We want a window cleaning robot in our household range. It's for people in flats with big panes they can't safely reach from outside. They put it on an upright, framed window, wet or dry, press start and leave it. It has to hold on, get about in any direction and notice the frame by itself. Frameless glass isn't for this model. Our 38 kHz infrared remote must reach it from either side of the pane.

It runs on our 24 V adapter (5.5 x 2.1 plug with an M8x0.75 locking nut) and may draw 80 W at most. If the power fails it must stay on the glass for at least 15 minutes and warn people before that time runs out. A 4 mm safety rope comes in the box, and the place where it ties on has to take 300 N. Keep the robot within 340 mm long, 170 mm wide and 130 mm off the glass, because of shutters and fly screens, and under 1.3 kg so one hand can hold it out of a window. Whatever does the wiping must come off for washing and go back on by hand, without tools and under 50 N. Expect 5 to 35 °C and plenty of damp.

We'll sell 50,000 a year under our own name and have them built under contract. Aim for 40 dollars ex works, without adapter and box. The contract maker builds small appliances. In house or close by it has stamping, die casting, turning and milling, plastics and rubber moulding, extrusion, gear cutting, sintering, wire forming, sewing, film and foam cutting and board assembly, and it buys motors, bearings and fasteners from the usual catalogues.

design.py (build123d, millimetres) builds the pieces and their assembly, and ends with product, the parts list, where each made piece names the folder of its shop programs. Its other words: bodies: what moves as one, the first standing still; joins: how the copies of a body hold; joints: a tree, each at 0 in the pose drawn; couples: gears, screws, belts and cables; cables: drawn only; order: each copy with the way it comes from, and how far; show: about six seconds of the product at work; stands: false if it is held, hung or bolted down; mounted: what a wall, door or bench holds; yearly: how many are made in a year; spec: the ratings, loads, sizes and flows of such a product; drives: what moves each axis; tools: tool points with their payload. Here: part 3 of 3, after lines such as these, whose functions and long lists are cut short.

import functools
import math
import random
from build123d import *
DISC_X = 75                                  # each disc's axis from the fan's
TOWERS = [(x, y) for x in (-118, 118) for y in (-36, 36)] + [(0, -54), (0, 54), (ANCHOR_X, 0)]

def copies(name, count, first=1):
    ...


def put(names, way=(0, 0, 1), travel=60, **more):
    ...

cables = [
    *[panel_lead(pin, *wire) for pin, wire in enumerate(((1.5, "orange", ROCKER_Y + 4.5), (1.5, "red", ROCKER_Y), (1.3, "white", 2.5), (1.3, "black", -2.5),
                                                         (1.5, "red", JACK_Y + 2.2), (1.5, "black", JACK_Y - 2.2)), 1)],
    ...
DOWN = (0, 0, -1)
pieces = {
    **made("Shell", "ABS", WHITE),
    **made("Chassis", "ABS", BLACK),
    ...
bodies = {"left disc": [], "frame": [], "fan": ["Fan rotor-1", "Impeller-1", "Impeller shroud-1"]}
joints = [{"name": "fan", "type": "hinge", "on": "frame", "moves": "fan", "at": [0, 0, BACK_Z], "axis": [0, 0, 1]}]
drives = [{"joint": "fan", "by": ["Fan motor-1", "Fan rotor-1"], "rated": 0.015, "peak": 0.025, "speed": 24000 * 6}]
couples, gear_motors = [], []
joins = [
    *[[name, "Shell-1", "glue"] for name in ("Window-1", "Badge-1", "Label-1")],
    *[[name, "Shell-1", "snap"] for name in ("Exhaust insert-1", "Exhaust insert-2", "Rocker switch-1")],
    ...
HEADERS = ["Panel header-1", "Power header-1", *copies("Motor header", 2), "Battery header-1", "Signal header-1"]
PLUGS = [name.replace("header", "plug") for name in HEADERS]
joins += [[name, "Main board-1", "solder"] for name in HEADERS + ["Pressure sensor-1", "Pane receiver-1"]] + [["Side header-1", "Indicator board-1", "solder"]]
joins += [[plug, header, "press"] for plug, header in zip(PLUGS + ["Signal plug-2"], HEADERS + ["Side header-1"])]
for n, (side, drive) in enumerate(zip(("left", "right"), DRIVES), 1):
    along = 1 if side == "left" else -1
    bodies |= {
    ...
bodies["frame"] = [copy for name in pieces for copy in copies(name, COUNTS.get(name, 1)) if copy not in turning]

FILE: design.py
order = [
    {"put": ["Chassis-1"]},
    {"group": "duct", "steps": [{"put": ["Duct cover-1"]}, put("Duct gasket-1", DOWN, 10), put(["Inlet gasket-1", *copies("Nose O-ring", 2)], travel=30)]},
    put("@duct"),
    put(copies("Duct screw", 4)),
    *gear_motors,
    put(["@left gear motor", "@right gear motor"]),
    put(copies("Drive screw", 6)),
    {"group": "main board", "steps": [{"put": ["Main board-1"]}, put([*HEADERS, "Pressure sensor-1"], travel=20), put("Pane receiver-1", DOWN, 10)]},
    put("@main board"),
    put(copies("Board screw", 3)),
    put("Pressure tube-1"),
    {"group": "battery", "steps": [{"put": ["Battery-1"]}, put("Battery pad-1", DOWN, 10), put("Battery pad-2", travel=10)]},
    put("@battery"),
    {"group": "indicator", "steps": [{"put": ["Indicator board-1"]}, put("Side header-1", travel=10)]},
    put("@indicator"),
    put(copies("Indicator screw", 2)),
    put("Signal plug-2", (0, 1, 0), 12),
    put(PLUGS[2:], travel=25),   # their leads are laid in the forks before the fan covers them
    {"group": "fan", "steps": [
        {"put": ["Vane plate-1"]},
        put(["Fan motor-1", "Fan rotor-1"], travel=30),
        put(copies("Fan motor screw", 3), DOWN, 20),
        {"group": "impeller", "steps": [{"put": ["Impeller-1"]}, put("Impeller shroud-1", DOWN, 15)]},
        put("@impeller", DOWN, 20),
        put("Lead grommet-1", travel=10),
        put("Support ring-1"),
        put("Fan cover-1", DOWN, 30),
        put(copies("Stack screw", 2), DOWN, 30),
        put("Turret gasket-1"),
    ]},
    put("@fan"),
    put(copies("Fan screw", 2)),
    put(PLUGS[:2], travel=25),   # the panel's plug goes in while the wired shell lies beside the chassis
    {"group": "top", "steps": [
        {"put": ["Shell-1"]},
        put("Exhaust insert-1", (0, -1, 0), 40),
        put("Exhaust insert-2", (0, 1, 0), 40),
        put(["Start button-1", "Start button cap-1"], travel=25),
        put("Button nut-1", DOWN, 40),
        put(["Power socket-1", "Socket liner-1"], DOWN, 45),
        put("Socket nut-1", travel=15),
        put("Rocker switch-1", travel=25),
        put(["Window-1", "Badge-1", "Label-1"], travel=10),
    ]},
    put("@top", travel=90),
    put(copies("Shell screw", len(TOWERS)), DOWN, 45),
    put(copies("Lip seal", 2), DOWN, 20),
    put(copies("Drive disc", 2), DOWN, 20),
    put(copies("Disc washer", 2), DOWN, 15),
    put(copies("Disc screw", 2), DOWN, 15),
    *[{"group": f"bonnet {n}", "steps": [{"put": [f"Cloth-{n}"]}, {"put": [f"Hem elastic-{n}"], "in_place": "threaded"}]} for n in (1, 2)],
    *[{"group": f"pad {n}", "steps": [{"put": [f"Cleaning ring-{n}"]}, {"put": [f"@bonnet {n}"], "in_place": "opened"}]} for n in (1, 2)],
    put(["@pad 1", "@pad 2"], DOWN, 25),
]

product = {
    "name": "Window cleaning robot",
    "yearly": 50000,
    "pieces": pieces,
    "bodies": bodies,
    "joins": joins,
    "joints": joints,
    "couples": couples,
    "drives": drives,
    "tools": [{"on": f"Cloth-{n}", "at": [x, 0, 0], "payload_kg": 0} for n, x in ((1, -DISC_X), (2, DISC_X))],
    # Nothing is fastened: suction holds both pads on an upright pane, and off the pane it stands on them
    "stands": False,
    "mounted": ["Cloth-1"],
    "cables": cables,
    "order": order,
    "show": [
        {"move": {"fan": 1440}, "seconds": 0.6, "steady": True},
        {"move": {"fan": 4320, "left disc": -30, "right disc": -130}, "seconds": 1.4},
        {"move": {"fan": 10080, "left disc": 30, "right disc": 130}, "seconds": 2.6},
        {"move": {"fan": 12960, "left disc": 0, "right disc": 0}, "seconds": 1.4},
    ],
    "spec": {"size": [300, 150, 110], "grams": 1100, "volts": 24, "watts": 80,
             "flows": [{"of": "air", "in": [x + 13, 5.4, 12], "out": [0, -33, 82], "bore": 6} for x in (-DISC_X, DISC_X)]},
}
